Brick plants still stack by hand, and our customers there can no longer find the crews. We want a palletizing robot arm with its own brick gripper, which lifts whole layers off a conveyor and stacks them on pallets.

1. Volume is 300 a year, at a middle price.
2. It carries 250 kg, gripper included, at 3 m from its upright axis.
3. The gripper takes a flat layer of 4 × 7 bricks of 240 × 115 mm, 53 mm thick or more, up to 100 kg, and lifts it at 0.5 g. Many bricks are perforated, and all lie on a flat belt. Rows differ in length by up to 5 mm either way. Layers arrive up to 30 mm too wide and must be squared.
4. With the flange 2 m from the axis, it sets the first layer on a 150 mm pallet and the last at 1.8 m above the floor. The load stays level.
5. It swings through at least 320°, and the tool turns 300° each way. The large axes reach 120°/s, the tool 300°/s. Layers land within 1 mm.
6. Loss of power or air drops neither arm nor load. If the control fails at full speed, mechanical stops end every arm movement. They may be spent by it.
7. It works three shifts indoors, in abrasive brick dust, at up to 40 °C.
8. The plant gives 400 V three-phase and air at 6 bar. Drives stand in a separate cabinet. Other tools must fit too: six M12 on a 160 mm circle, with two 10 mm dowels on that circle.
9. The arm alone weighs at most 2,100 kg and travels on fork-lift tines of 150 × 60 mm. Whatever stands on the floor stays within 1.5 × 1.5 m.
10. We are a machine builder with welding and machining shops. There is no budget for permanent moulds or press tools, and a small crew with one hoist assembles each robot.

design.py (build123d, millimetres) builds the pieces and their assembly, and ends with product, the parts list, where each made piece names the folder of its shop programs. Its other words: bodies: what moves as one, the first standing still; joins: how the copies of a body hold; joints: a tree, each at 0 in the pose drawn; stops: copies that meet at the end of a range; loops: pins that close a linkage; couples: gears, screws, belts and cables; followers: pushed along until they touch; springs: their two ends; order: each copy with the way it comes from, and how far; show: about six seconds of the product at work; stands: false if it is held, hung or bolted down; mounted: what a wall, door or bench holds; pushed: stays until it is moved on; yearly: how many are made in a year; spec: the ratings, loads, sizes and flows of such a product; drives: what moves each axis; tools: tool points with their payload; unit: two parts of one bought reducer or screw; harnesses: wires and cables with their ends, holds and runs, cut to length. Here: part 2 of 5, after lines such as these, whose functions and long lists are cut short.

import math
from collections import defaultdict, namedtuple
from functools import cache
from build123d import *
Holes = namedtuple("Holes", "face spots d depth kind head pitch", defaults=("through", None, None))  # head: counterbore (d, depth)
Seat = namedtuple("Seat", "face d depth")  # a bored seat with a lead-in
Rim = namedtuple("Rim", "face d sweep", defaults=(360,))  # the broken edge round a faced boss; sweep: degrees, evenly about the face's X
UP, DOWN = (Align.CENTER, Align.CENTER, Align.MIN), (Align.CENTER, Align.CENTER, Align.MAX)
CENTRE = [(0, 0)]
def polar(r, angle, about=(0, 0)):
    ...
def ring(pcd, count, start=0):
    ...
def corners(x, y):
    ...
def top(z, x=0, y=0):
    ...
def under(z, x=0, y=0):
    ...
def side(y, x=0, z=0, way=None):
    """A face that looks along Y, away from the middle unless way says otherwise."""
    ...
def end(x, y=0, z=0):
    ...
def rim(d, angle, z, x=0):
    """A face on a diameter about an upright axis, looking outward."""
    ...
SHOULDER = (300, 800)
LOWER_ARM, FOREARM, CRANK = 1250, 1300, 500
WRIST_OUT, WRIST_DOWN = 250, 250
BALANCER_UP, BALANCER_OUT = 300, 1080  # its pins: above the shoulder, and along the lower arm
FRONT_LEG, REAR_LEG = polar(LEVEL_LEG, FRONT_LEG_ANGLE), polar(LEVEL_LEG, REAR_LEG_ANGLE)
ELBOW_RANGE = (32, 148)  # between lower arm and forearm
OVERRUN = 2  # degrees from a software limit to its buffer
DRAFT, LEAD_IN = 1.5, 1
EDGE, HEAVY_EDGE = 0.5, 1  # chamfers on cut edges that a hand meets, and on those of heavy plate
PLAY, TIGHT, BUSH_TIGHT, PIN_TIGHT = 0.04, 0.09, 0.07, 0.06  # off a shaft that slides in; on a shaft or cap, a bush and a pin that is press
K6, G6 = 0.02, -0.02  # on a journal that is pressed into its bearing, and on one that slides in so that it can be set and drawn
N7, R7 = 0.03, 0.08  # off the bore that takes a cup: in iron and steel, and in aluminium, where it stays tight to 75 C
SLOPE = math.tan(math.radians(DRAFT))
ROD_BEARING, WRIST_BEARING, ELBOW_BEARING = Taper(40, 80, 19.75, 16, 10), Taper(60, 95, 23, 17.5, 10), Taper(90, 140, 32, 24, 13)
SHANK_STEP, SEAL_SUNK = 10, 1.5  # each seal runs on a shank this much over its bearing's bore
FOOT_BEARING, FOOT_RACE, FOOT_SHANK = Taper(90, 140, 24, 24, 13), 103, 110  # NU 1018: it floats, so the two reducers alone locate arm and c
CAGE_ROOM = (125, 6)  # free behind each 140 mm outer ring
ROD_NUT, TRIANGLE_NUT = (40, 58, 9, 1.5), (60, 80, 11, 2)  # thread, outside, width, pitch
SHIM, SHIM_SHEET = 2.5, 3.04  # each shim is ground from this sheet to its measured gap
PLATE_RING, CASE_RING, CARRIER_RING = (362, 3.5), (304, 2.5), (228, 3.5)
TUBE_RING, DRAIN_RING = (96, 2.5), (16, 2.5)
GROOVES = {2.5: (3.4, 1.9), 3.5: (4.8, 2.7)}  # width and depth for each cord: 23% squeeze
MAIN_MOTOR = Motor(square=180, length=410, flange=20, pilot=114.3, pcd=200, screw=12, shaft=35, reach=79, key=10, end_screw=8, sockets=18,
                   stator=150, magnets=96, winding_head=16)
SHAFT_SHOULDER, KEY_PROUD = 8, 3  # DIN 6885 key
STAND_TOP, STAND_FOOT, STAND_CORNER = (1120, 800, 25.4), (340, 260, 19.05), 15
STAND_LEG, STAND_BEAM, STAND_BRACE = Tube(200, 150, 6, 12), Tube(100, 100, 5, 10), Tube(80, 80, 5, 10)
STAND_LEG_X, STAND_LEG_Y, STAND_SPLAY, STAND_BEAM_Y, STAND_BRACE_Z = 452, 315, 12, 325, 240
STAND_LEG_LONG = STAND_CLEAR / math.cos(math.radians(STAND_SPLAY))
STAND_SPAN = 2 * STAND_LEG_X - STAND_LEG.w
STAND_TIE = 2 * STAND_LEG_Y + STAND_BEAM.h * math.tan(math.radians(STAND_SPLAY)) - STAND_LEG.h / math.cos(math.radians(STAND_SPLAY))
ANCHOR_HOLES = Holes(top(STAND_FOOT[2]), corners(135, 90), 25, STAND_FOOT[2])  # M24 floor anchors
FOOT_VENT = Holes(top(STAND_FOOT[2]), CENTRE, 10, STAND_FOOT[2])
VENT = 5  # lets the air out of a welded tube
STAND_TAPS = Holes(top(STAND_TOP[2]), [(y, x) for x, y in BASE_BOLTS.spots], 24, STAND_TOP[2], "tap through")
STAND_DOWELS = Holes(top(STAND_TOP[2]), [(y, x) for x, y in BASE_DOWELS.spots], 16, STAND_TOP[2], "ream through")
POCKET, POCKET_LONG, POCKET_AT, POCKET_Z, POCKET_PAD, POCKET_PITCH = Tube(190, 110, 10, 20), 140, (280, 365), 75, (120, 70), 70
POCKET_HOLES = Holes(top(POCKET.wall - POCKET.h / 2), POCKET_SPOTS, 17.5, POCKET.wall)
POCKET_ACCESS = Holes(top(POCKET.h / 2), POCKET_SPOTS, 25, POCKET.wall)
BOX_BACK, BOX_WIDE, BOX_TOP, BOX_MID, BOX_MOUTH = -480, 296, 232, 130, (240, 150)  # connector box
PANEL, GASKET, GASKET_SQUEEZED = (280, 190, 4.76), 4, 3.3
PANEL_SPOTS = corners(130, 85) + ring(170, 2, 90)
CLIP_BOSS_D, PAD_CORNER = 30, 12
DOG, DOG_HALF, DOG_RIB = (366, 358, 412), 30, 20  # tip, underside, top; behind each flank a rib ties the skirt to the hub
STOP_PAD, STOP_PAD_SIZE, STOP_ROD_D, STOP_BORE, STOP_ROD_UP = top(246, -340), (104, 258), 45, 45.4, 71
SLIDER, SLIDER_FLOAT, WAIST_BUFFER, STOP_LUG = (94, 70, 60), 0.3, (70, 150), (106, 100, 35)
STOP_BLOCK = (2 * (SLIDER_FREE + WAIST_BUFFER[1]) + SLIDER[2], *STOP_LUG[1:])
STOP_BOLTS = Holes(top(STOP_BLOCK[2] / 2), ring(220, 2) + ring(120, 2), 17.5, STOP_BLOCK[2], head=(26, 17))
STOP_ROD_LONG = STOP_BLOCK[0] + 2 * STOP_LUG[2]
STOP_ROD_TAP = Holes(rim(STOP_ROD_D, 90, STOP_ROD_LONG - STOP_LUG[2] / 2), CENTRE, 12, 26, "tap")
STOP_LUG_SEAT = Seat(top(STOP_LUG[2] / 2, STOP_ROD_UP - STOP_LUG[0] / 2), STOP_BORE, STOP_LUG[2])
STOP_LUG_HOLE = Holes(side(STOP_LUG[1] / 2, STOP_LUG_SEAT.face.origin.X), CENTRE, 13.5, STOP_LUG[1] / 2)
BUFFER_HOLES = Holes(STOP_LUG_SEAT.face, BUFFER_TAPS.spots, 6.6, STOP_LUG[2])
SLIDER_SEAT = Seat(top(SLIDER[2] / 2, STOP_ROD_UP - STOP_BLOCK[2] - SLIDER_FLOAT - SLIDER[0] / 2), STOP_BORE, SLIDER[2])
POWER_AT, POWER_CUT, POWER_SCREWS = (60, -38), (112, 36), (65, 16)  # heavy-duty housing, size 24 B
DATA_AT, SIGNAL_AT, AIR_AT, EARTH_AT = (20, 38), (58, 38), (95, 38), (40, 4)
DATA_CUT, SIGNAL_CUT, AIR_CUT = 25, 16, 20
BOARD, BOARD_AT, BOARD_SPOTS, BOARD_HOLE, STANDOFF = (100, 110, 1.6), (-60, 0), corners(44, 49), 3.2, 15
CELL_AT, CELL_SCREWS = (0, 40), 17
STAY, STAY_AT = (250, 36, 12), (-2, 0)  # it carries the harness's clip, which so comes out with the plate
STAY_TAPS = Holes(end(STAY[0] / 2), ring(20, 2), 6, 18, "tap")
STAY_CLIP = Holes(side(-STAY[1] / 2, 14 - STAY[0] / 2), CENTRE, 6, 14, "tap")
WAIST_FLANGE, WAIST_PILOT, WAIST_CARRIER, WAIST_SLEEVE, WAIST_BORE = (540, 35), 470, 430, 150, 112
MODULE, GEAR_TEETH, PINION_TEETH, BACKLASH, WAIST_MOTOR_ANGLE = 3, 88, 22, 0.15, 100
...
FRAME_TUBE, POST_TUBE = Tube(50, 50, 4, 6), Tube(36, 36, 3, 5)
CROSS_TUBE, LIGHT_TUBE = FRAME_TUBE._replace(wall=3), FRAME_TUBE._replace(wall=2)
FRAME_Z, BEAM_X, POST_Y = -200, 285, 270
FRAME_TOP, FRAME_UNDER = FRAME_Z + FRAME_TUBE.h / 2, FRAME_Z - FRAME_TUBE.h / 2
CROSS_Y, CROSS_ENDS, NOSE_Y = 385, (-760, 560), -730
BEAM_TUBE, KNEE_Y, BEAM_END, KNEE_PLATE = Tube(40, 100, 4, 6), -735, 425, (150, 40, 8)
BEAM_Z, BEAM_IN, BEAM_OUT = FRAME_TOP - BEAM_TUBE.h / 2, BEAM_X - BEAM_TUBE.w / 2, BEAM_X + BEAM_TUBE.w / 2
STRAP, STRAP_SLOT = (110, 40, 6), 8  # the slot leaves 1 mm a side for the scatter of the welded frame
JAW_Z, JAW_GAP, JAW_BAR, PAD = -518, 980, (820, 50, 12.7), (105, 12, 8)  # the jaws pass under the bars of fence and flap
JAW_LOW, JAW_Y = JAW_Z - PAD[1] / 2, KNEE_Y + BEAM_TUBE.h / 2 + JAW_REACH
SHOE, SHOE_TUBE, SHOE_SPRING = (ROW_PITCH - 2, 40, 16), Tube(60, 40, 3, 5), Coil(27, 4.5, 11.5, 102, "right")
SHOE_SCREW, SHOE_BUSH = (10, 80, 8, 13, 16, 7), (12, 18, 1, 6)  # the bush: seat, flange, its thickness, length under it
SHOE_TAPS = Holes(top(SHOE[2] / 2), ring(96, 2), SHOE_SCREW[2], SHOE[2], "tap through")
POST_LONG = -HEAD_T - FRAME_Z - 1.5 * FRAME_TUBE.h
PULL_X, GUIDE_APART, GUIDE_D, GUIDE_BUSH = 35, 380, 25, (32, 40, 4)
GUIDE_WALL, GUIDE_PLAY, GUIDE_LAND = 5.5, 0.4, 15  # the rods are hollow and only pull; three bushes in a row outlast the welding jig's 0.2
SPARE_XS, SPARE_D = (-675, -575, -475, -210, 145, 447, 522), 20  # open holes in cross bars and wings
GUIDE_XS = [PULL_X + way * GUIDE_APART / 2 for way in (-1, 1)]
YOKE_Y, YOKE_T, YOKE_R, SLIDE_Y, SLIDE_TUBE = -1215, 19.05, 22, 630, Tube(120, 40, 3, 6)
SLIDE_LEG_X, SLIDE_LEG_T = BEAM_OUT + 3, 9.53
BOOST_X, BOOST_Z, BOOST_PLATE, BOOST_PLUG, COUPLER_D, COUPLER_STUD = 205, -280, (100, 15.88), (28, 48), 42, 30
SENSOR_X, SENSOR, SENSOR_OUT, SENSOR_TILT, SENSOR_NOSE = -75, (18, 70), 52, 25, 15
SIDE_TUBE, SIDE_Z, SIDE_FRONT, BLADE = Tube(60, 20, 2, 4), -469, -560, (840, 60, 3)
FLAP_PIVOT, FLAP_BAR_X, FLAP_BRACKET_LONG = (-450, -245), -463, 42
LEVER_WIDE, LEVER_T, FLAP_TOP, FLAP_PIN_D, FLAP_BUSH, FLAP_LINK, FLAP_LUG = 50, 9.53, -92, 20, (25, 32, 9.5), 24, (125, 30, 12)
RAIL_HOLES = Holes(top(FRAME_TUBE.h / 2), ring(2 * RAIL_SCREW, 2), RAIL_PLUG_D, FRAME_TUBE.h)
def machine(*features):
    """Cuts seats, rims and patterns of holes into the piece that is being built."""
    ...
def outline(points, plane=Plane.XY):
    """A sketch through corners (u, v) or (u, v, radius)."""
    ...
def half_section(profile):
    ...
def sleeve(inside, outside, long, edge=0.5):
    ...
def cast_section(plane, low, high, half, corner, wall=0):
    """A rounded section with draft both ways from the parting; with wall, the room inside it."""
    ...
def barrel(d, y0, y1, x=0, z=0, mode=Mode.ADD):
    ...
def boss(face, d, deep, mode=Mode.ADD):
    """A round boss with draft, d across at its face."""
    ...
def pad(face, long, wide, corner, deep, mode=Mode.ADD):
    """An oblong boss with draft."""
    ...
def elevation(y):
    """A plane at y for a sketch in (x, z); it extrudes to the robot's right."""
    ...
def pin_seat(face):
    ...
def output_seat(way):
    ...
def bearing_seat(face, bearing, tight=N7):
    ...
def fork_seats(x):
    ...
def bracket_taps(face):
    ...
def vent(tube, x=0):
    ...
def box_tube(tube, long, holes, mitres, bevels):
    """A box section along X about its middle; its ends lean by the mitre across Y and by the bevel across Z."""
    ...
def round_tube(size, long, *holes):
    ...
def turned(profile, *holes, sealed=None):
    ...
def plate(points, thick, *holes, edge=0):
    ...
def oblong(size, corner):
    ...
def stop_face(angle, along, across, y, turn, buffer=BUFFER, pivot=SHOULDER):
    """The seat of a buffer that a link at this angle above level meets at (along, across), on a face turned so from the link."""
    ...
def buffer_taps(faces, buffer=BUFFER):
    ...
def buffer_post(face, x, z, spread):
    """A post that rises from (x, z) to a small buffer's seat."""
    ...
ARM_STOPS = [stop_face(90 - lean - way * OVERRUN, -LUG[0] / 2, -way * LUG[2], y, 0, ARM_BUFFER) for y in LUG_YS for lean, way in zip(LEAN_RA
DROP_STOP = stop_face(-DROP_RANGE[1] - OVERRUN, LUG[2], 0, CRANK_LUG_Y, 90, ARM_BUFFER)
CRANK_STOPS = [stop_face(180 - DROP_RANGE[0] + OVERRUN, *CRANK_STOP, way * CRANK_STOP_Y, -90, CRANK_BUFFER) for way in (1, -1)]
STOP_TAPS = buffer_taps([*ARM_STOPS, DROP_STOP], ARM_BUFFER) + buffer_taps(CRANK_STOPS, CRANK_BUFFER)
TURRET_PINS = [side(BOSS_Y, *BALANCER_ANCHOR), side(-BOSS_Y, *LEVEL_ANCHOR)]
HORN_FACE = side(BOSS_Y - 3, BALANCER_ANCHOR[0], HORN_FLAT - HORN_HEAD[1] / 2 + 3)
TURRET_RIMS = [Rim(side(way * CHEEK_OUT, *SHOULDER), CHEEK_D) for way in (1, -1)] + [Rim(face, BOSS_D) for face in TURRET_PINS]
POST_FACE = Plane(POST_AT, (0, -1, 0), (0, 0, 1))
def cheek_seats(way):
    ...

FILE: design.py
@cache
def turret_body():
    with BuildPart() as turret:
        loft([cast_section(Plane.XY.offset(z), *row) for z, *row in TURRET_ROWS])
        revolve(outline([(0, TURRET_UNDER), (TURRET_D / 2, TURRET_UNDER), (TURRET_D / 2, TURRET_FLOOR - 20, 20),
                         (CHEEK_IN - 10, TURRET_FLOOR + 2), (0, TURRET_FLOOR + 2)], Plane.XZ), Axis.Z)
        for way, face in zip((1, -1), TURRET_PINS):
            boss(side(way * CHEEK_OUT, *SHOULDER), CHEEK_D, CHEEK_OUT)
            pin, axle = face.origin, Vector(SHOULDER[0], way * BOSS_Y, SHOULDER[1])
            ear = Plane((pin + axle) / 2, pin - axle, face.z_dir).offset(-5)
            pad(ear, (pin - axle).length + 30, BOSS_D - 12, 30, BOSS_Y - 5)
            boss(face, BOSS_D, BOSS_Y)
        pad(HORN_FACE, *HORN_HEAD, BOSS_Y - CHEEK_IN)
        tip, low, high = DOG
        extrude(outline([(TURRET_D / 2 - 10, low), (tip, low, 6), (tip, high, 12), (TURRET_D / 2 - 10, high + 20)], Plane.XZ), DOG_HALF, both=True, taper=DRAFT)
    return turret.part


@cache
def turret_opening():
    """The open room between the cheeks and round the waist motor, and the cable ports."""
    front, inner = LEDGE
    with BuildPart() as opening:
        extrude(outline([(-330, TURRET_FLOOR), (215, TURRET_FLOOR, 25), (255, TURRET_CHEST, 25), (560, TURRET_CHEST),
                         (560, 1200), (-330, 1200)], elevation(CHEEK_IN)), 2 * CHEEK_IN)
        fillet([e for e in opening.edges() if abs(e.center().Y) > CHEEK_IN - 1 and e.bounding_box().max.Z < TURRET_CHEST + 1], 12)
        extrude(outline([(-330, TURRET_PAD - 4), (front, TURRET_PAD - 4, 10), (front, 700), (-330, 700)], elevation(CHEEK_OUT)), CHEEK_OUT - inner)
        barrel(CABLE_PORT[2], -CHEEK_OUT, CHEEK_OUT, *CABLE_PORT[:2])
    return opening.part


@cache
def turret_gap():
    """The opening, with the hollows of cheeks and chest."""
    inner_end = OUTPUT_Y + CASE_SEAT - cheek_seats(1)[1].depth
    with BuildPart() as gap:
        loft([cast_section(Plane.XY.offset(z), *row, CHEEK_WALL) for z, *row in TURRET_ROWS])
        split(bisect_by=Plane.XY.offset(TURRET_FLOOR))
        barrel(CHEEK_D - 6, -CHEEK_OUT, CHEEK_OUT, *SHOULDER, Mode.SUBTRACT)
        with Locations((LEDGE[0] + CHEEK_WALL, 0, 0)):
            Box(TURRET_D, CHEEK_OUT, SHOULDER[1], align=(Align.MAX, Align.MIN, Align.MIN), mode=Mode.SUBTRACT)
        add(turret_opening())
        barrel(CASE_PILOT + 4, -inner_end, inner_end, *SHOULDER)
    return gap.part


@cache
def turret_fittings():
    """What stands on the floor: pads, and the horns and posts that carry the buffers."""
    with BuildPart() as fittings:
        pad(WAIST_MOTOR_FACE, MAIN_MOTOR.square + 4, MAIN_MOTOR.square + 4, 18, 40)
        boss(top(TUBE_BOSS[1]), TUBE_BOSS[0], 10)
        pad(POST_FACE, *POST_PAD, 8, 30)
        rear, fore, drop = ([tuple(face.from_local_coords((0, way * (HORN_WIDE / 2 + 2), -2)))[::2] for way in (1, -1)] for face in (*ARM_STOPS[:2], DROP_STOP))
        heel, toe = [(x, TURRET_FLOOR - 5) for x in HORN_FOOT]
        for y in LUG_YS:
            extrude(outline([heel, *rear, *fore, toe], elevation(y + HORN_WEB / 2)), HORN_WEB)
        horn = [(DROP_HEEL, heel[1]), (DROP_HEEL, drop[1][1], 30), (drop[0][0] - 22, drop[0][1], 10), *drop, (toe[0], drop[1][1] - 25, 10), toe]
        extrude(outline(horn, elevation(CRANK_LUG_Y + HORN_WEB / 2)), HORN_WEB)
        for face in (*ARM_STOPS, DROP_STOP):
            boss(face, HORN_WIDE, 18)
        for face in CRANK_STOPS:
            buffer_post(face, CRANK_POST_X, TURRET_FLOOR - 20, 22)
    return fittings.part


@cache
def turret_room():
    inner, outer, high = SKIRT_ROOM
    with BuildPart() as room:
        revolve(outline([(inner / 2, TURRET_UNDER), (outer / 2, TURRET_UNDER), (outer / 2 - 2, high, 15), (inner / 2 + 2, high, 15)], Plane.XZ), Axis.Z)
        with Locations(ring(2 * DOG_HALF, 2, 90)):
            Box(TURRET_D, DOG_RIB, TURRET_FLOOR, align=(Align.MIN, Align.CENTER, Align.MIN), mode=Mode.SUBTRACT)
        with Locations((0, 0, TURRET_UNDER)):
            Cylinder(GEAR_ROOM[0] / 2, GEAR_ROOM[1] - TURRET_UNDER, align=UP)
            with Locations(WAIST_MOTOR_AT):
                Cylinder(MODULE * PINION_TEETH / 2 + 9, GEAR_ROOM[1] - TURRET_UNDER, align=UP)
    return room.part


@cache
def make_turret():
    with BuildPart() as turret:
        add(turret_body())
        add(turret_gap(), mode=Mode.SUBTRACT)
        add(turret_fittings())
        add(turret_room(), mode=Mode.SUBTRACT)
        split(bisect_by=top(HORN_FLAT), keep=Keep.BOTTOM)
        machine(*cheek_seats(1), *cheek_seats(-1), *pin_seat(TURRET_PINS[0]), *pin_seat(TURRET_PINS[1]), TURRET_SEAT, TURRET_BOLTS,
                TUBE_SEAT, TUBE_TAPS, WAIST_MOTOR_SEAT, WAIST_MOTOR_TAPS, TURRET_PLUG, bracket_taps(POST_FACE), *STOP_TAPS, *TURRET_ZEROS,
                TURRET_TOOLING, *CHEEK_TOOLING, *TURRET_RIMS)
    return turret.part


ARM_PIN = side(BOSS_Y, BALANCER_OUT)
FOLD_STOPS = [stop_face(180 + ELBOW_RANGE[0] - OVERRUN, *FOLD_STOP[:2], way * FOLD_STOP[2], FOLD_STOP[3], pivot=(LOWER_ARM, 0)) for way in (1, -1)]
STRETCH_STOPS = [stop_face(ELBOW_RANGE[1] + OVERRUN, CRANK, 0, way * STRETCH_STOP[0], STRETCH_STOP[1], pivot=(LOWER_ARM, 0)).offset(-TAIL_D / 2)
                 for way in (1, -1)]
ELBOW_STOPS = FOLD_STOPS + STRETCH_STOPS
LEFT_PRONG_SWEEP = 280  # the rest of this rim lies at the foot of the balancer's boss, out of reach of hand and cutter
LOWER_RIMS = {1: [Rim(side(HUB_Y), HUB_D), Rim(side(PRONG_OUT, LOWER_ARM), PRONG_D, LEFT_PRONG_SWEEP), Rim(ARM_PIN, BOSS_D)],
              -1: [Rim(FOOT_SEAT.face, HUB_D), Rim(side(-PRONG_OUT, LOWER_ARM), PRONG_D)]}


def prong_seat(way):
    face = side(way * PRONG_OUT, LOWER_ARM)
    return Seat(face, ELBOW_BEARING.bore + SHANK_STEP, PRONG_OUT - PRONG_IN + 1), Holes(face, ELBOW_SPOTS, 12, 25, "tap")


@cache
def lower_arm_body():
    with BuildPart() as arm:
        loft([cast_section(Plane.YZ.offset(x), *row) for x, *row in LOWER_ROWS])
        barrel(HUB_D, LOWER_HUB_IN, HUB_Y)
        barrel(PRONG_D, -PRONG_OUT, PRONG_OUT, LOWER_ARM)
        with Locations(ARM_PIN):
            Cone(BOSS_D / 2 + 6, BOSS_D / 2, BOSS_Y - PRONG_IN - 20, align=DOWN, rotation=(0, 0, 100))
        fork = [outline([(CROTCH - grow, -PRONG_IN - grow, 50), (2 * LOWER_ARM, -PRONG_IN - grow), (2 * LOWER_ARM, PRONG_IN + grow),
                         (CROTCH - grow, PRONG_IN + grow, 50)], Plane.XY.offset(z)) for z in (-PRONG_D, 0, PRONG_D) for grow in [SLOPE * abs(z)]]
        loft(fork, ruled=True, mode=Mode.SUBTRACT)
        for y in LUG_YS:
            for face in (top(LUG[1], 0, y), under(-LUG[1], 0, y)):
                pad(face, LUG[0] - 2, LUG_WIDE, 8, LUG[1] - HUB_D / 2 + 8)
        for face in ELBOW_STOPS:
            buffer_post(face, face.origin.X, math.copysign(90, face.origin.Z), 8)
    return arm.part


@cache
def lower_arm_room():
    right, left, far = LOWER_ROOM
    wide, start, stop = CABLE_SLOT
    with BuildPart() as room:
        loft([cast_section(Plane.YZ.offset(x), *row, LOWER_WALL) for x, *row in LOWER_ROWS])
        split(bisect_by=Plane.YZ.offset(far), keep=Keep.BOTTOM)
        split(bisect_by=Plane.YZ.offset(HUB_D / 6))
        for inner, outer in ((right, -HUB_Y), (left, HUB_Y)):
            barrel(HUB_D - 2 * LOWER_WALL, inner, outer, mode=Mode.SUBTRACT)
        barrel(HUB_D - 3 * LOWER_WALL, right, left)
        extrude(outline([(0, 0), *[polar(HUB_D / 2 + 25, start + (stop - start) * k / 4) for k in range(5)]], elevation(wide / 2)), wide)
        extrude(outline(oblong(CROTCH_PORT, 35), Plane.YZ.offset(far - 10)), CROTCH - far + 30)
        with BuildSketch(Plane.XY.offset(-50)):
            with Locations([(x, 0) for x in LOWER_WINDOWS]):
                SlotOverall(*LOWER_WINDOW)
        extrude(amount=-100)
        for x, y in LOWER_CLIPS.spots:
            boss(LOWER_CLIPS.face * Pos(x, y), CLIP_BOSS_D, 90, Mode.SUBTRACT)
    return room.part


def pin_boss_room():
    with BuildPart() as room:
        barrel(PIN_BOSS_ROOM[0], PRONG_IN / 2, PIN_BOSS_ROOM[1], BALANCER_OUT)
        barrel(PIN_SPIGOT[0] - 10, PIN_BOSS_ROOM[1], ROD_Y, BALANCER_OUT)
    return room.part


@cache
def make_lower_arm():
    with BuildPart() as arm:
        add(lower_arm_body())
        add(lower_arm_room(), mode=Mode.SUBTRACT)
        add(pin_boss_room(), mode=Mode.SUBTRACT)
        machine(FOOT_SEAT, *output_seat(1), *pin_seat(ARM_PIN), *prong_seat(1), *prong_seat(-1), LOWER_CLIPS, *buffer_taps(ELBOW_STOPS), LOWER_ZERO,
                *LOWER_TOOLING, *LOWER_RIMS[1], *LOWER_RIMS[-1])
    return arm.part


CRANK_BEARING_SEAT = bearing_seat(side(CRANK_IN, way=1), FOOT_BEARING)
CRANK_RELIEF = Holes(CRANK_BEARING_SEAT.face.offset(-CRANK_BEARING_SEAT.depth), CENTRE, *CAGE_ROOM, "blind")
CRANK_RECESS = Holes(side(-FORK_SEAT - 62, -CRANK), CENTRE, FORK_RECESS, 62, "blind")


def weight_taps(way):
    return Holes(side(way * FORK_HALF), [(-WEIGHT_AT[0] - x, 0) for x, _ in WEIGHT_SPOTS], 20, 40, "tap")


@cache
def crank_body():
    with BuildPart() as crank:
        nose = CRANK - CRANK_HALF - 10
        extrude(cast_section(elevation(FORK_HALF), -CRANK_TAIL, -nose, CRANK_HALF, 45), 2 * FORK_HALF)
        extrude(cast_section(Plane.YZ, 3 - FORK_HALF, FORK_HALF - 3, 2 * CRANK_HALF, 10), -2 * CRANK, mode=Mode.INTERSECT)
        barrel(WEIGHT_BOSS, -FORK_HALF, FORK_HALF, -WEIGHT_AT[0])
        for face in (top(0, -WEIGHT_AT[0]), under(0, -WEIGHT_AT[0])):
            pad(face, *TAIL_WINDOW, CRANK_HALF, Mode.SUBTRACT)
        loft([cast_section(Plane.YZ.offset(-x), *row) for x, *row in CRANK_ROWS])
        barrel(HUB_D, -HUB_Y, CRANK_IN)
        pad(top(LUG[0], LUG[1] - 50, CRANK_LUG_Y), 96, LUG_WIDE, 8, LUG[0])
        slot = [outline([(x - (CRANK_BRIDGE + nose - 40) / 2, y, 15) for x, y in corners((CRANK_BRIDGE - nose + 40) / 2 + grow, FORK_GAP + grow)],
                        Plane.XY.offset(z)) for z in (-HUB_D / 2, 0, HUB_D / 2) for grow in [SLOPE * abs(z)]]
        loft(slot, ruled=True, mode=Mode.SUBTRACT)
    return crank.part


def crank_room():
    inner, outer, floor = CRANK_GROOVE
    with BuildPart() as room:
        revolve(outline([(inner / 2, floor, 15), (outer / 2, floor, 15), (outer / 2 + 2, -FORK_HALF), (inner / 2 - 2, -FORK_HALF)]), Axis.Y)
    return room.part


@cache
def make_crank():
    left, _, pin, taps = fork_seats(-CRANK)
    with BuildPart() as crank:
        add(crank_body())
        add(crank_room(), mode=Mode.SUBTRACT)
        machine(*output_seat(-1), CRANK_BEARING_SEAT, CRANK_RELIEF, CRANK_RECESS, left, pin, taps, weight_taps(1), weight_taps(-1), CRANK_ZERO, CRANK_TOOLING)
    return crank.part


def make_counterweight():
    return plate(oblong(WEIGHT, WEIGHT_CORNER), WEIGHT[2], WEIGHT_HOLES, edge=HEAVY_EDGE)


FORE_RIMS = {way: [Rim(side(way * y, x), d) for x, y, d in ((0, *ELBOW_HUB[:2]), (FOREARM, *NOSE), (-CRANK, FORK_HALF, TAIL_D))] for way in (1, -1)}
FORE_PAD_RIM = Rim(FORE_PAD, BRACKET_PAD_D)
SHIELD_HIGH = SHIELD_WEB + CAGE_ROOM[1]


def forearm_seats(way):
    elbow = bearing_seat(side(way * ELBOW_HUB[0]), ELBOW_BEARING, R7)
    return elbow._replace(depth=elbow.depth + SHIELD_HIGH), bearing_seat(side(way * NOSE[0], FOREARM), WRIST_BEARING, R7)


@cache
def forearm_body():
    with BuildPart() as arm:
        loft([cast_section(Plane.YZ.offset(x), -half, half, *row) for x, half, *row in FORE_ROWS])
        barrel(ELBOW_HUB[1], -ELBOW_HUB[0], ELBOW_HUB[0])
        barrel(NOSE[1], -NOSE[0], NOSE[0], FOREARM)
        barrel(TAIL_D, -FORK_HALF, FORK_HALF, -CRANK)
        barrel(BRACKET_PAD_D, 0, FORE_PAD.origin.Y, FORE_PAD.origin.X)
    return arm.part


@cache
def forearm_openings():
    """Windows above, the cable slot below, and the pocket of the drive rod."""
    pocket_end, pocket_r = ROD_POCKET
    with BuildPart() as openings:
        with BuildSketch(Plane.XY.offset(30)):
            with Locations([(x, 0) for x in FORE_WINDOWS]):
                SlotOverall(*FORE_WINDOW)
        extrude(amount=110)
        with BuildSketch(Plane.XY.offset(-60)):
            with Locations(((FORE_SLOT[0] + FORE_SLOT[1]) / 2, 0)):
                SlotOverall(FORE_SLOT[1] - FORE_SLOT[0], FORE_SLOT[2])
        extrude(amount=-80)
        extrude(outline([(-CRANK - 100, 30), (-CRANK - 50, pocket_r - 20), (-CRANK, 0), (-CRANK + 110, pocket_r - 20, 30),
                         (pocket_end, -90, 30), (pocket_end, -140), (-CRANK - 100, -140)], elevation(FORK_GAP)), 2 * FORK_GAP)
        barrel(2 * pocket_r, -FORK_GAP, FORK_GAP, -CRANK)
    return openings.part


@cache
def forearm_room():
    with BuildPart() as room:
        loft([cast_section(Plane.YZ.offset(x), -half, half, *row, FORE_WALL) for x, half, *row in FORE_ROWS])
        split(bisect_by=Plane.YZ.offset(FORE_ROOM_END), keep=Keep.BOTTOM)
        split(bisect_by=Plane.YZ.offset(TAIL_D / 2 + 20 - CRANK))
        for way in (1, -1):
            barrel(ELBOW_HUB[1] - 20, way * ELBOW_HUB[2], way * ELBOW_HUB[0], mode=Mode.SUBTRACT)
        add(forearm_openings())
        with BuildSketch(Plane.XZ):
            with Locations(SIDE_WINDOW_AT):
                SlotOverall(*SIDE_WINDOW)
        extrude(amount=ELBOW_HUB[0], both=True)
        boss(FORE_CLIP.face * Pos(FORE_CLIP.spots[0]), CLIP_BOSS_D, 60, Mode.SUBTRACT)
    return room.part


@cache
def make_forearm():
    with BuildPart() as arm:
        add(forearm_body())
        add(forearm_room(), mode=Mode.SUBTRACT)
        for x, d in zip((0, FOREARM), FORE_CORES):
            barrel(d, -ELBOW_HUB[0], ELBOW_HUB[0], x, mode=Mode.SUBTRACT)
        machine(*forearm_seats(1), *forearm_seats(-1), *fork_seats(-CRANK), FORE_CLIP, bracket_taps(FORE_PAD), *FORE_TOOLING)
        machine(*FORE_RIMS[1], *FORE_RIMS[-1], FORE_PAD_RIM)
    return arm.part


TRIANGLE_PINS = [side(-BOSS_Y, *FRONT_LEG), side(-BOSS_Y, *REAR_LEG)]
TRIANGLE_CUP = TRIANGLE_HUB[0] + CONE_SUNK + WRIST_BEARING.width
TRIANGLE_SEATS = [bearing_seat(side(-TRIANGLE_HUB[0], way=1), WRIST_BEARING),
                  Seat(side(-TRIANGLE_HUB[1]), WRIST_BEARING.od - N7, TRIANGLE_HUB[1] - TRIANGLE_CUP - TRIANGLE_RIB)]
TRIANGLE_CORE = WRIST_BEARING.od - 10
TRIANGLE_DATUM = side(-TRIANGLE_BOSS_IN[0], *FRONT_LEG, way=1)
TRIANGLE_RIMS = [Rim(face, d - 2 * SLOPE * abs(face.origin.Y + TRIANGLE_MID))
                 for face, d in [(TRIANGLE_DATUM, BOSS_D), *[(seat.face, TRIANGLE_HUB[2]) for seat in TRIANGLE_SEATS], *[(pin, BOSS_D) for pin in TRIANGLE_PINS]]]


@cache
def triangle_body():
    wide, half = TRIANGLE_BAR
    with BuildPart() as triangle:
        with BuildSketch(elevation(-TRIANGLE_MID)) as frame:
            Polygon((0, 0), FRONT_LEG, REAR_LEG, align=None)
            offset(amount=wide / 2)
        extrude(amount=half, both=True, taper=10)
        with BuildSketch(elevation(-TRIANGLE_MID)) as window:
            Polygon((0, 0), FRONT_LEG, REAR_LEG, align=None)
            offset(amount=-wide / 2)
            fillet(window.vertices(), 30)
        extrude(amount=half, both=True, taper=-10, mode=Mode.SUBTRACT)
        extrude(outline([(0, 0), FRONT_LEG, REAR_LEG], elevation(-TRIANGLE_MID)), TRIANGLE_WEB / 2, both=True)
        for (x, z), d, inner, outer in [((0, 0), TRIANGLE_HUB[2], *TRIANGLE_HUB[:2]), (FRONT_LEG, BOSS_D, TRIANGLE_BOSS_IN[0], BOSS_Y),
                                        (REAR_LEG, BOSS_D, TRIANGLE_BOSS_IN[1], BOSS_Y)]:
            for face, deep in ((side(-inner, x, z, way=1), TRIANGLE_MID - inner), (side(-outer, x, z), outer - TRIANGLE_MID)):
                boss(face, d - 2 * SLOPE * deep, deep)
    return triangle.part


@cache
def make_triangle():
    with BuildPart() as triangle:
        add(triangle_body())
        barrel(TRIANGLE_CORE, -TRIANGLE_HUB[0], -TRIANGLE_HUB[1], mode=Mode.SUBTRACT)
        machine(*TRIANGLE_SEATS, *pin_seat(TRIANGLE_PINS[0]), *pin_seat(TRIANGLE_PINS[1]), TRIANGLE_TOOLING, *TRIANGLE_RIMS)
    return triangle.part


WRIST_PIN = side(-BOSS_Y, *FRONT_LEG)
WRIST_RIMS = {1: [Rim(side(EAR_OUT), EAR_D), Rim(BOWL_SIDE_PAD, BRACKET_PAD_D)], -1: [Rim(side(-EAR_OUT), EAR_D), Rim(WRIST_PIN, BOSS_D)]}
TOOL_MOTOR_RIM = Rim(TOOL_MOTOR_FACE, BOWL_PAD[0])


def ear_seat(way):
    face = side(way * EAR_OUT)
    return Seat(face, WRIST_BEARING.bore + SHANK_STEP, EAR_OUT - EAR_IN), Holes(face, WRIST_SPOTS, 8, 21, "tap")


@cache
def wrist_bowl():
    """The bowl with both ears, before the gap for the forearm is taken out."""
    with BuildPart() as bowl:
        revolve(outline([(0, BOWL_UNDER), (BOWL_FOOT_D / 2, BOWL_UNDER), (BOWL_D / 2, BOWL_WAIST - 30, 150), (BOWL_D / 2, BOWL_TOP, 12), (0, BOWL_TOP)],
                        Plane.XZ.shift_origin((WRIST_OUT, 0, 0))), Axis((WRIST_OUT, 0, 0), (0, 0, 1)))
        web = [(-10, -58, 10), (WRIST_OUT - 20, BOWL_WAIST - 30, 10), (WRIST_OUT - 20, BOWL_TOP - 6, 10), (110, -10, 60), (15, 60, 10)]
        extrude(outline(web, Plane.XZ), EAR_WEB, both=True, taper=DRAFT)
        for way in (1, -1):
            boss(side(way * EAR_OUT), EAR_D, EAR_OUT)
    return bowl.part


@cache
def wrist_gap():
    with BuildPart() as gap:
        back = WRIST_OUT - BOWL_D / 2 - 3
        extrude(outline([(-100, -130), (back, -130), (back, BOWL_TOP, 12), (WRIST_OUT, BOWL_TOP), (WRIST_OUT, 100), (-100, 100)],
                        elevation(EAR_IN)), 2 * EAR_IN)
    return gap.part


@cache
def wrist_lever():
    with BuildPart() as lever:
        barrel(BOSS_D, -LEVER_IN, -BOSS_Y, *FRONT_LEG)
        for strut in (FRONT_STRUT, REAR_STRUT):
            for x, y, z, along, across in strut:
                with BuildSketch(top(z, x, y)):
                    RectangleRounded(2 * along, 2 * across, 0.7 * across)
            loft()
    return lever.part


@cache
def wrist_body():
    with BuildPart() as wrist:
        add(wrist_bowl())
        add(wrist_gap(), mode=Mode.SUBTRACT)
        add(wrist_lever())
        boss(TOOL_MOTOR_FACE, BOWL_PAD[0], 10)
        boss(BOWL_SIDE_PAD, BRACKET_PAD_D, 40)
    return wrist.part


@cache
def wrist_room():
    d, low, high = BOWL_ROOM
    with BuildPart() as room:
        with Locations((WRIST_OUT, 0, low)):
            Cylinder(d / 2, high - low, align=UP)
        fillet(room.edges().filter_by(GeomType.CIRCLE), 20)
    return room.part


@cache
def make_wrist_housing():
    with BuildPart() as wrist:
        add(wrist_body())
        add(wrist_room(), mode=Mode.SUBTRACT)
        machine(BOWL_RECESS, BOWL_SEAT, BOWL_TAPS, TOOL_MOTOR_SEAT, TOOL_MOTOR_TAPS, BOWL_PLUG, BOWL_SPOT, BOWL_ZERO,
                *ear_seat(1), *ear_seat(-1), *pin_seat(WRIST_PIN), MAST_TAPS, bracket_taps(BOWL_SIDE_PAD), *EAR_TOOLING)
        machine(*WRIST_RIMS[1], *WRIST_RIMS[-1], TOOL_MOTOR_RIM)
    return wrist.part

COVER_CEILING, COVER_PLUG_R = COVER_HIGH - COVER_PILOT.depth, (CHEEK_BORE - PLAY) / 2
COVER_INSIDE = [(125, COVER_CEILING, 20), (165, -COVER_SPIGOT)]
COVER_OUTSIDE = [(182, COVER_RIM), (178, COVER_RIM - 2), (172, COVER_RIM - 2, 4), (COVER_NOSE / 2 + 12, COVER_HIGH - 6, 20), (COVER_NOSE / 2, COVER_HIGH)]
COVER_PROFILE = [(0, COVER_CEILING), *COVER_INSIDE, (COVER_PLUG_R - LEAD_IN, -COVER_SPIGOT), (COVER_PLUG_R, LEAD_IN - COVER_SPIGOT), (COVER_PLUG_R, 0),
                 (COVER_D / 2 - SLOPE * COVER_RIM, 0), (COVER_D / 2, COVER_RIM), *COVER_OUTSIDE, (0, COVER_HIGH)]


@cache
def make_motor_plate():
    with BuildPart() as cover:
        revolve(outline(COVER_PROFILE, Plane.XZ), Axis.Z)
        with BuildSketch():
            Circle(PLATE_RING[0] / 2 + PLATE_GROOVE[0])
            Circle(PLATE_RING[0] / 2, mode=Mode.SUBTRACT)
        extrude(amount=PLATE_GROOVE[1], mode=Mode.SUBTRACT)
        machine(COVER_PILOT, COVER_HOLES, COVER_TAPS, COVER_PLUGS)
    return cover.part


# Pedestal, welded (MAG fillet welds)

def make_pedestal_top():
    return plate(oblong(STAND_TOP, STAND_CORNER), STAND_TOP[2], STAND_TAPS, STAND_DOWELS, edge=HEAVY_EDGE)


def make_pedestal_foot():
    return plate(oblong(STAND_FOOT, STAND_CORNER), STAND_FOOT[2], ANCHOR_HOLES, FOOT_VENT, edge=HEAVY_EDGE)


# Sawn box tubes: section, length, holes, mitres, bevels
def across(tube, xs, d, kind="through"):
    return Holes(side(-tube.w / 2), [(x, 0) for x in xs], d, tube.w, kind)


def spare_holes(span):
    return across(FRAME_TUBE, [x - sum(span) / 2 for x in SPARE_XS if span[0] < x < span[1]], SPARE_D)


Sawn = namedtuple("Sawn", "tube long holes mitres bevels", defaults=((0, 0), (0, 0)))
PEDESTAL_LEG = Sawn(STAND_LEG, STAND_LEG_LONG, [], bevels=(STAND_SPLAY, STAND_SPLAY))
PEDESTAL_BEAM = Sawn(STAND_BEAM, STAND_SPAN, [vent(STAND_BEAM)])
PEDESTAL_TIE = Sawn(STAND_BEAM, STAND_TIE, [vent(STAND_BEAM)], bevels=(STAND_SPLAY, -STAND_SPLAY))
PEDESTAL_BRACE = Sawn(STAND_BRACE, STAND_SPAN, [vent(STAND_BRACE)])
HEAD_RAIL = Sawn(LIGHT_TUBE, 2 * BEAM_X, [RAIL_HOLES], mitres=(45, -45))
POST_CLIP = Holes(under(-POST_TUBE.h / 2, 20), CENTRE, 6, POST_TUBE.wall, "tap through")  # it is the vent too
HEAD_POST = Sawn(POST_TUBE, POST_LONG, [POST_CLIP])
FLAP_SPAN, CROSS_SPAN, FENCE_SPAN = (CROSS_ENDS[0], -BEAM_OUT), (-BEAM_IN, BEAM_IN), (BEAM_OUT, CROSS_ENDS[1])
CROSS_BAR = Sawn(CROSS_TUBE, 2 * BEAM_IN, [across(FRAME_TUBE, GUIDE_XS, GUIDE_BUSH[0]), spare_holes(CROSS_SPAN)])
FLAP_WING = Sawn(LIGHT_TUBE, FLAP_SPAN[1] - FLAP_SPAN[0], [spare_holes(FLAP_SPAN)])
FENCE_WING = Sawn(CROSS_TUBE, FENCE_SPAN[1] - FENCE_SPAN[0], [spare_holes(FENCE_SPAN)])
SENSOR_TAPS = Holes(top(FRAME_TUBE.h / 2, SENSOR_X), ring(20, 2, 90), 6, FRAME_TUBE.wall, "tap through")
BAR_CLIP = Holes(top(FRAME_TUBE.h / 2, -220), CENTRE, 6, FRAME_TUBE.wall, "tap through")
NOSE_BAR = Sawn(FRAME_TUBE, 2 * BEAM_IN, [across(FRAME_TUBE, GUIDE_XS, GUIDE_BUSH[0]), SENSOR_TAPS, BAR_CLIP])
MITRE_BACK = KNEE_PLATE[2] / math.sqrt(2)
BEAM_MID = (KNEE_Y + MITRE_BACK + BEAM_END) / 2
BEAM_CLIP = Holes(top(BEAM_TUBE.h / 2, (NOSE_Y - CROSS_Y) / 2 - BEAM_MID), CENTRE, 6, BEAM_TUBE.wall, "tap through")
STRAP_SPOTS = [(way * CROSS_Y - BEAM_MID, FRAME_UNDER - STRAP[2] / 2 - BEAM_Z) for way in (-1, 1)]
MAIN_BEAM = Sawn(BEAM_TUBE, 2 * (BEAM_END - BEAM_MID), [BEAM_CLIP], bevels=(-45, 0))  # the clip's hole is its vent
JAW_LEG = Sawn(BEAM_TUBE, BEAM_Z - MITRE_BACK - JAW_LOW - JAW_BAR[2], [], bevels=(0, -45))
SIDE_LOW, SIDE_TOP = SIDE_Z - SIDE_TUBE.h / 2, SIDE_Z + SIDE_TUBE.h / 2
SIDE_BEAM = Sawn(LIGHT_TUBE, 2 * CROSS_Y - FRAME_TUBE.w, [vent(LIGHT_TUBE)])
SIDE_BAR = Sawn(SIDE_TUBE, CROSS_Y + FRAME_TUBE.w / 2 - SIDE_FRONT, [])
FENCE_LEG = Sawn(LIGHT_TUBE, FRAME_UNDER - SIDE_LOW, [])
FLAP_BRACKET_Z = FRAME_UNDER - FLAP_BRACKET_LONG / 2
FLAP_BRACKET = Sawn(FRAME_TUBE, FLAP_BRACKET_LONG, [Holes(top(FRAME_TUBE.h / 2, FLAP_PIVOT[1] - FLAP_BRACKET_Z), CENTRE, FLAP_PIN_D, FRAME_TUBE.h, "ream through")])
SHOE_BAR = Sawn(SHOE_TUBE, JAW_BAR[0], [across(SHOE_TUBE, [x + u for x in ROW_XS for u, _ in SHOE_TAPS.spots], SHOE_BUSH[0], "ream through"),
                                        across(SHOE_TUBE, ROW_XS, SHOE_SPRING.od + 2)._replace(depth=SHOE_TUBE.wall)])
SLIDE_Z = (FRAME_Z + BOOST_Z) / 2
SLIDE_HOLES = Holes(top(SLIDE_TUBE.h / 2), [(x, SLIDE_Z - FRAME_Z) for x in GUIDE_XS], 17.5, SLIDE_TUBE.wall)
SLIDE_SEATS = Holes(under(-SLIDE_TUBE.h / 2), [(x, FRAME_Z - SLIDE_Z) for x in GUIDE_XS], GUIDE_D + GUIDE_PLAY, SLIDE_TUBE.wall)
SLIDE_PLUGS = Holes(SLIDE_SEATS.face, [(way * BOOST_X, BOOST_Z - SLIDE_Z) for way in (1, -1)], BOOST_PLUG[0] + 0.2, SLIDE_TUBE.h)
SLIDE_BAR = Sawn(SLIDE_TUBE, 2 * SLIDE_LEG_X, [SLIDE_HOLES, SLIDE_SEATS, SLIDE_PLUGS])  # the guide rods pass its front wall and bear on its back wall


def make_pedestal_leg():
    return box_tube(*PEDESTAL_LEG)


def make_pedestal_beam():
    return box_tube(*PEDESTAL_BEAM)


def make_pedestal_tie():
    return box_tube(*PEDESTAL_TIE)


def make_pedestal_brace():
    return box_tube(*PEDESTAL_BRACE)


# Base fittings

FORK_POCKET = Sawn(POCKET, POCKET_LONG, [POCKET_ACCESS, POCKET_HOLES])


def make_fork_pocket():
    return box_tube(*FORK_POCKET)


def make_stop_block():
    return flat_bar(STOP_BLOCK, STOP_BOLTS)


def make_stop_lug():
    return flat_bar(STOP_LUG, STOP_LUG_SEAT, STOP_LUG_HOLE, BUFFER_HOLES)


def make_stop_slider():
    return flat_bar(SLIDER, SLIDER_SEAT)


def make_stop_rod():
    return round_bar(STOP_ROD_D, STOP_ROD_LONG, STOP_ROD_TAP)


def shifted(spots, by):
    return [(x + by[0], y + by[1]) for x, y in spots]


PANEL_OUTLINE = oblong(PANEL, 8)
PANEL_WINDOW = [(x + POWER_AT[0], y + POWER_AT[1], r) for x, y, r in oblong(POWER_CUT, 3)]
STAY_SPOTS = shifted([(y, x) for x, y in STAY_TAPS.spots], STAY_AT)
PANEL_HOLES = [Holes(top(PANEL[2]), spots, d, PANEL[2]) for spots, d in
               [([*PANEL_SPOTS, *STAY_SPOTS, EARTH_AT], 6.6), ([DATA_AT], DATA_CUT + 0.3), ([SIGNAL_AT], SIGNAL_CUT + 0.3), ([AIR_AT], AIR_CUT + 0.3)]]
STANDOFF_HOLES = Holes(top(PANEL[2], *BOARD_AT), BOARD_SPOTS, 3.4, PANEL[2])
PANEL_TAPS = Holes(top(PANEL[2], *POWER_AT), corners(*POWER_SCREWS), 4, PANEL[2], "tap through")


def make_connector_plate():
    with BuildPart() as panel:
        extrude(outline(PANEL_OUTLINE), PANEL[2])
        extrude(outline(PANEL_WINDOW), PANEL[2], mode=Mode.SUBTRACT)
        machine(*PANEL_HOLES, STANDOFF_HOLES, PANEL_TAPS)
    return panel.part


def gasket_outline():
    with BuildSketch() as flat:
        RectangleRounded(PANEL[0] + 4, PANEL[1] + 4, 10)
        RectangleRounded(*BOX_MOUTH, 12, mode=Mode.SUBTRACT)
        with Locations(PANEL_SPOTS):
            Circle(PANEL_HOLES[0].d / 2, mode=Mode.SUBTRACT)
    return flat.sketch


def make_plate_gasket():
    with BuildPart() as gasket:
        extrude(gasket_outline(), GASKET)
    return gasket.part


def make_harness_stay():
    return flat_bar(STAY, STAY_TAPS, STAY_CLIP)


def make_encoder_board():
    spots = BOARD_SPOTS + shifted(ring(CELL_SCREWS, 2), CELL_AT)
    return plate(corners(BOARD[0] / 2, BOARD[1] / 2), BOARD[2], Holes(top(BOARD[2]), spots, BOARD_HOLE, BOARD[2]))


# Waist gearing

def tooth_gaps(teeth, z):
    """The gaps of an involute spur gear, 20 degrees; a tooth stands on +X."""
    pitch, press = MODULE * teeth / 2, math.radians(20)
    base, root, tip = pitch * math.cos(press), pitch - 1.25 * MODULE, pitch + 1.1 * MODULE

    def half_gap(r):
        roll = math.acos(min(base / r, 1))
        return math.degrees((math.pi * MODULE / 2 + BACKLASH) / (2 * pitch) + math.tan(roll) - roll - math.tan(press) + press)

    first = max(base, root)
    radii = [first + (tip - first) * (k / 5) ** 1.5 for k in range(6)]
    with BuildSketch() as gap:
        with BuildLine():
            for way in (1, -1):
                Spline([polar(r, way * half_gap(r)) for r in radii])
                if root < base:
                    Line(polar(root, way * half_gap(root)), polar(base, way * half_gap(base)))
            for r in (root, tip):
                CenterArc((0, 0), r, -half_gap(r), 2 * half_gap(r))
        make_face()
    with BuildSketch(Plane.XY.offset(z)) as gaps:
        with PolarLocations(0, teeth, 180 / teeth):
            add(gap.sketch)
    return gaps.sketch


GEAR_D, PINION_D = MODULE * (GEAR_TEETH + 2), MODULE * (PINION_TEETH + 2)
CENTRE_GEAR = [(WAIST_BORE, GEAR_RECESS), (WAIST_SLEEVE, GEAR_RECESS), (WAIST_SLEEVE, 0, 0.5), (GEAR_HUB, 0, 1), (GEAR_HUB, GEAR_HIGH - GEAR_FACE),
               (GEAR_D, GEAR_HIGH - GEAR_FACE), (GEAR_D, GEAR_HIGH), (WAIST_BORE, GEAR_HIGH, 1)]
WAIST_PINION = [(MAIN_MOTOR.shaft, 0, 0.5), (PINION_D, 0, 1.5), (PINION_D, PINION_FACE), (PINION_HUB, PINION_FACE),
                (PINION_HUB, PINION_HIGH, 1), (MAIN_MOTOR.shaft, PINION_HIGH, 1)]
KEYWAY = MAIN_MOTOR.shaft / 2 + KEY_PROUD + 0.3


def make_centre_gear():
    with BuildPart() as gear:
        revolve(half_section(CENTRE_GEAR), Axis.Z)
        machine(GEAR_HOLES)
        extrude(tooth_gaps(GEAR_TEETH, GEAR_HIGH - GEAR_FACE), GEAR_FACE, dir=(0, 0, 1), mode=Mode.SUBTRACT)
    return gear.part


def make_waist_pinion():
    with BuildPart() as pinion:
        revolve(half_section(WAIST_PINION), Axis.Z)
        Box(KEYWAY, MAIN_MOTOR.key, PINION_HIGH, align=(Align.MIN, Align.CENTER, Align.MIN), mode=Mode.SUBTRACT)
        extrude(tooth_gaps(PINION_TEETH, 0), PINION_FACE, dir=(0, 0, 1), mode=Mode.SUBTRACT)
    return pinion.part


END_WASHER = sleeve(*PINION_WASHER)


def make_pinion_washer():
    return turned(END_WASHER)


WAIST_TUBE = [(CABLE_TUBE[1], -CABLE_TUBE[2], 3), (CABLE_TUBE[0] - TUBE_PLAY, -CABLE_TUBE[2], 1.5), (CABLE_TUBE[0] - TUBE_PLAY, 0), (CABLE_TUBE_FLANGE[0], 0, 0.5),
              (CABLE_TUBE_FLANGE[0], CABLE_TUBE_FLANGE[1], 1), (CABLE_TUBE[1], CABLE_TUBE_FLANGE[1], 4)]


TUBE_GROOVE = (CABLE_TUBE[0] - 2 * GROOVES[TUBE_RING[1]][1], *(TUBE_RING_Z + way * GROOVES[TUBE_RING[1]][0] / 2 for way in (-1, 1)))


def make_cable_tube():
    floor, low, high = TUBE_GROOVE
    with BuildPart() as tube:
        revolve(half_section(WAIST_TUBE), Axis.Z)
        revolve(half_section([(floor, low), (CABLE_TUBE[0], low), (CABLE_TUBE[0], high), (floor, high)]), Axis.Z, mode=Mode.SUBTRACT)
        machine(CABLE_TUBE_HOLES)
    return tube.part


# Stub shafts: the flange bears on z = 0

def stub(bearing, flange, shank_long):
    shank, journal = bearing.bore + SHANK_STEP - PLAY, bearing.bore + G6
    tip = -shank_long - bearing.width + 2
    return [(0, tip), (journal, tip, 1.5), (journal, -shank_long), (shank, -shank_long, 1), (shank, 0), (flange[0], 0, 0.5), (*flange, 1.5)]


def nut_end(bearing, nut, shoulder, seat, over=K6):
    """From a shank's shoulder on: the journal, and the thread of a lock nut that bears at seat."""
    journal, tip = bearing.bore + over, seat + nut[2] + 3
    return [(bearing.bore + SHANK_STEP - PLAY, shoulder, 1), (journal, shoulder), (journal, seat - 5), (nut[0], seat - 4), (nut[0], tip, 1.5), (0, tip)]


TRIANGLE_CONES = (TRIANGLE_CUP - WRIST_BEARING.width - PRONG_OUT, TRIANGLE_CUP + TRIANGLE_RIB + WRIST_BEARING.width - PRONG_OUT)
ELBOW_SHANK = PRONG_OUT - ELBOW_HUB[0] + CONE_SUNK
ELBOW_SHAFT = [*stub(ELBOW_BEARING, ELBOW_FLANGE, ELBOW_SHANK + SHIM), (0, ELBOW_FLANGE[1])]
TRIANGLE_SHAFT = [*stub(ELBOW_BEARING, ELBOW_FLANGE, ELBOW_SHANK), (WRIST_BEARING.bore + SHANK_STEP - PLAY, ELBOW_FLANGE[1]),
                  *nut_end(WRIST_BEARING, TRIANGLE_NUT, *TRIANGLE_CONES)]
WRIST_SHAFT = [*stub(WRIST_BEARING, WRIST_FLANGE, EAR_OUT - NOSE[0] + CONE_SUNK + SHIM), (0, WRIST_FLANGE[1])]
FOOT_SHOULDER = CRANK_IN - CONE_SUNK - LOWER_HUB_IN
FOOT_SHAFT = [(0, FOOT_SHOULDER - FOOT_BEARING.width), (FOOT_BEARING.bore + K6, FOOT_SHOULDER - FOOT_BEARING.width, 1.5), (FOOT_BEARING.bore + K6, FOOT_SHOULDER),
              (FOOT_SHANK - PLAY, FOOT_SHOULDER, 1), (FOOT_SHANK - PLAY, 0), (FOOT_SEAT.d + TIGHT, 0), (FOOT_SEAT.d + TIGHT, FOOT_SEAT.depth - 2, 2),
              (0, FOOT_SEAT.depth - 2)]
SPACER_LONG = 2 * (PRONG_OUT + TRIANGLE_SHAFT[0][1] + SPACER_SUNK)
SPACER_TUBE = (SPACER_D, 7)
SPACER_SEATS = [Seat(under(shaft[0][1]), SPACER_D + 0.4, SPACER_SUNK) for shaft in (ELBOW_SHAFT, TRIANGLE_SHAFT)]
TIE_THROUGH = ELBOW_FLANGE[1] - ELBOW_SHAFT[0][1] - SPACER_SUNK
TIE_HOLE = Holes(top(ELBOW_FLANGE[1]), CENTRE, TIE_SCREW[0] + 1, TIE_THROUGH, head=(32, TIE_THROUGH + SPACER_LONG + TIE_THREAD - TIE_SCREW[1]))
TIE_TAP = Holes(SPACER_SEATS[1].face.offset(-SPACER_SUNK), CENTRE, TIE_SCREW[0], TIE_THREAD + 4, "tap")


def make_elbow_shaft():
    return turned(ELBOW_SHAFT, ELBOW_SHAFT_HOLES, ELBOW_JACKS, SPACER_SEATS[0], TIE_HOLE)


def make_triangle_shaft():
    return turned(TRIANGLE_SHAFT, ELBOW_SHAFT_HOLES, ELBOW_JACKS, SPACER_SEATS[1], TIE_TAP)


def make_elbow_spacer():
    return round_tube(SPACER_TUBE, SPACER_LONG)


def make_wrist_shaft():
    return turned(WRIST_SHAFT, WRIST_SHAFT_HOLES, WRIST_JACKS)


def make_foot_shaft():
    return turned(FOOT_SHAFT)


def disc(d, *holes):
    with BuildSketch() as flat:
        Circle(d / 2)
        for spots, hole in holes:
            with Locations(spots):
                Circle(hole / 2, mode=Mode.SUBTRACT)
    return flat.sketch


ELBOW_SHIM = (ELBOW_FLANGE[0], (CENTRE, ELBOW_BEARING.bore + SHANK_STEP + 0.5), (ELBOW_SPOTS, ELBOW_SHAFT_HOLES.d))
WRIST_SHIM = (WRIST_FLANGE[0], (CENTRE, WRIST_BEARING.bore + SHANK_STEP + 0.5), (WRIST_SPOTS, WRIST_SHAFT_HOLES.d))
# A dish under each cup clears its cage, keeps the grease in, and the dust of the hollow forearm out
ELBOW_SHIELD = [(SPACER_D + 1, 0, 0.5), (ELBOW_BEARING.od - 0.3, 0, 0.5), (ELBOW_BEARING.od - 0.3, SHIELD_HIGH, 0.5), (CAGE_ROOM[0], SHIELD_HIGH, 0.5),
                (CAGE_ROOM[0], SHIELD_WEB), (SPACER_D + 1, SHIELD_WEB)]


def thin_disc(size):
    with BuildPart() as piece:
        extrude(disc(*size), SHIM)
    return piece.part


def make_elbow_shim():
    return thin_disc(ELBOW_SHIM)


def make_wrist_shim():
    return thin_disc(WRIST_SHIM)


def make_elbow_shield():
    return turned(ELBOW_SHIELD)


# Rod ends: z = 0 is the middle of the eye

PIN_SHANK, PIN_BACK = ROD_BEARING.bore + SHANK_STEP - PLAY, BOSS_Y - ROD_Y
LINK_PIN = [(0, PIN_BACK - PIN_SPIGOT[1]), (PIN_SPIGOT[0] - PLAY, PIN_BACK - PIN_SPIGOT[1], 1), (PIN_SPIGOT[0] - PLAY, PIN_BACK),
            (PIN_FLANGE[0], PIN_BACK, 0.5), (PIN_FLANGE[0], PIN_BACK + PIN_FLANGE[1], 1), (PIN_SHANK, PIN_BACK + PIN_FLANGE[1]),
            *nut_end(ROD_BEARING, ROD_NUT, -CONE_BACK, CONE_BACK)]
FORK_PIN = [(0, -FORK_SEAT - FORK_FLANGE[1]), (FORK_FLANGE[0], -FORK_SEAT - FORK_FLANGE[1], 1), (FORK_FLANGE[0], -FORK_SEAT, 0.5),
            (PIN_SHANK, -FORK_SEAT), *nut_end(ROD_BEARING, ROD_NUT, -CONE_BACK, CONE_BACK + SLEEVE_LONG, G6)]
PIN_SLEEVE = sleeve(ROD_BEARING.bore + 0.05, PIN_SHANK, SLEEVE_LONG, 1)
EYE_BORE = ROD_BEARING.od - N7
ROD_EYE = [(EYE_BORE, -EYE_WIDE / 2, 1), (EYE_D, -EYE_WIDE / 2, 2), (EYE_D, EYE_WIDE / 2, 2), (EYE_BORE, EYE_WIDE / 2, 1),
           (EYE_BORE, EYE_RIB), (ROD_BEARING.od - 10, EYE_RIB), (ROD_BEARING.od - 10, -EYE_RIB), (EYE_BORE, -EYE_RIB)]
EYE_SEAT = Holes(end(EYE_D / 2), CENTRE, EYE_SOCKET + 0.4, EYE_D / 2 - EYE_FLOOR, "blind")
NECK_PLUG = LEVEL_TUBE[0] - 2 * LEVEL_TUBE[1] - 0.4
ROD_NECK = [(0, 0), (EYE_SOCKET, 0, 1), (EYE_SOCKET, NECK_LONG / 2), (LEVEL_TUBE[0], NECK_LONG), (NECK_PLUG, NECK_LONG),
            (NECK_PLUG, NECK_LONG + NECK_SPIGOT, 1.5), (0, NECK_LONG + NECK_SPIGOT)]
UPPER_ROD, LOWER_ROD = FOREARM - 2 * (EYE_FLOOR + NECK_LONG), LOWER_ARM - 2 * (EYE_FLOOR + NECK_LONG)
DRIVE_ROD = LOWER_ARM - 2 * EYE_FLOOR


def cap(seat, outside, high, wall=4):
    """A cap whose plug is pressed into a bearing seat; its rim bears on z = 0."""
    return [(0, high - wall), (seat - 2 * wall, high - wall), (seat - 2 * wall, -CAP_PLUG, 0.5), (seat - N7 + TIGHT, -CAP_PLUG, 1),
            (seat - N7 + TIGHT, 0), (outside, 0, 0.5), (outside, high, min(high / 2, 10)), (0, high)]


EYE_CAP, WRIST_EYE_CAP = cap(ROD_BEARING.od, EYE_D - 20, CAP_HIGH), cap(ROD_BEARING.od, EYE_D, DEEP_CAP_HIGH)
TRIANGLE_CAP = cap(WRIST_BEARING.od, TRIANGLE_HUB[2] - 20, CAP_HIGH)


def make_link_pin():
    return turned(LINK_PIN, PIN_HOLES)


def make_fork_pin():
    return turned(FORK_PIN, FORK_PIN_HOLES)


def make_pin_sleeve():
    return turned(PIN_SLEEVE)


def make_rod_eye():
    return turned(ROD_EYE, EYE_SEAT)


def make_rod_neck():
    return turned(ROD_NECK)


def make_eye_cap():
    return turned(EYE_CAP)


def make_wrist_eye_cap():
    return turned(WRIST_EYE_CAP)


def make_triangle_cap():
    return turned(TRIANGLE_CAP)


def rod_vent(size, long):
    return Holes(end(size[0] / 2, 0, long / 2), CENTRE, VENT, size[1] + 1)


def make_upper_rod_tube():
    return round_tube(LEVEL_TUBE, UPPER_ROD, rod_vent(LEVEL_TUBE, UPPER_ROD))


def make_lower_rod_tube():
    return round_tube(LEVEL_TUBE, LOWER_ROD, rod_vent(LEVEL_TUBE, LOWER_ROD))


def make_drive_rod_tube():
    return round_tube(DRIVE_TUBE, DRIVE_ROD, rod_vent(DRIVE_TUBE, DRIVE_ROD))


# Balancer

SPRING_BORE, SPRING_TUBE_LONG = SPRING_TUBE[0] - 2 * SPRING_TUBE[1], SPRING_MOUTH - SPRING_FLOOR[1]
BALANCER_FLOOR = [(0, EYE_FLOOR), (EYE_SOCKET, EYE_FLOOR, 1), (EYE_SOCKET, SPRING_FLOOR[0]), (SPRING_TUBE[0], SPRING_FLOOR[0], 8),
                  (SPRING_TUBE[0], SPRING_FLOOR[1]), (SPRING_BORE - 0.6, SPRING_FLOOR[1]), (SPRING_BORE - 0.6, SPRING_FLOOR[1] + 5, 1),
                  (FLOOR_POCKET[0], SPRING_FLOOR[1] + 5), FLOOR_POCKET, (0, FLOOR_POCKET[1])]
STEP_D, SPIGOT_D = (coil.od - 2 * coil.wire - 1 for coil in (OUTER_SPRING, INNER_SPRING))
SPRING_SEATS = [(STEP_D, 0), (STEP_D, SEAT_STEP, 1), (SPIGOT_D, SEAT_STEP), (SPIGOT_D, SEAT_STEP + SEAT_SPIGOT, 3)]
BALANCER_HEAD = [(PULL_BUSH[1], -SPRING_HEAD[0] - SEAT_STEP - SEAT_SPIGOT, 1), *[(d, -SPRING_HEAD[0] - z, *edge) for d, z, *edge in SPRING_SEATS[::-1]],
                 (SPRING_BORE - 0.6, -SPRING_HEAD[0], 1.5), (SPRING_BORE - 0.6, 0), (SPRING_TUBE[0], 0), (SPRING_TUBE[0], SPRING_HEAD[1], 4),
                 (HEAD_POCKET[0], SPRING_HEAD[1], 1), HEAD_POCKET, (PULL_BUSH[1], HEAD_POCKET[1], 1)]
BALANCER_PISTON = [(17, 0, 1), (SPRING_BORE - 1, 0, 1), (SPRING_BORE - 1, PISTON_RIM, 1), *[(d, PISTON_RIM + z, *edge) for d, z, *edge in SPRING_SEATS],
                   (17, PISTON_T, 1)]
BALANCER_NECK = [(0, 0), (EYE_SOCKET, 0, 1), (EYE_SOCKET, PULL_NECK[0], 6), (PULL_ROD_D + 0.2, PULL_NECK[0], 1),
                 (PULL_ROD_D + 0.2, PULL_NECK[0] - PULL_NECK[1]), (0, PULL_NECK[0] - PULL_NECK[1])]


def radial(d, z, *size):
    return [Holes(rim(d, a, z), CENTRE, *size) for a in range(0, 360, 360 // HEAD_SCREWS)]


SPRING_TUBE_HOLES = radial(SPRING_TUBE[0], SPRING_TUBE_LONG - HEAD_SCREW_AT, 10.5, SPRING_TUBE[1] + 1)
SPRING_HEAD_TAPS = radial(SPRING_BORE - 0.6, -HEAD_SCREW_AT, 10, 18, "tap")


def make_balancer_floor():
    return turned(BALANCER_FLOOR, FLOOR_JACKS)


def make_balancer_tube():
    return round_tube(SPRING_TUBE, SPRING_TUBE_LONG, *SPRING_TUBE_HOLES)


def make_balancer_head():
    return turned(BALANCER_HEAD, *SPRING_HEAD_TAPS)


def make_balancer_piston():
    return turned(BALANCER_PISTON)


def make_balancer_neck():
    return turned(BALANCER_NECK)


def round_bar(d, long, *holes):
    with BuildPart() as bar:
        Cylinder(d / 2, long, align=UP)
        machine(*holes)
    return bar.part
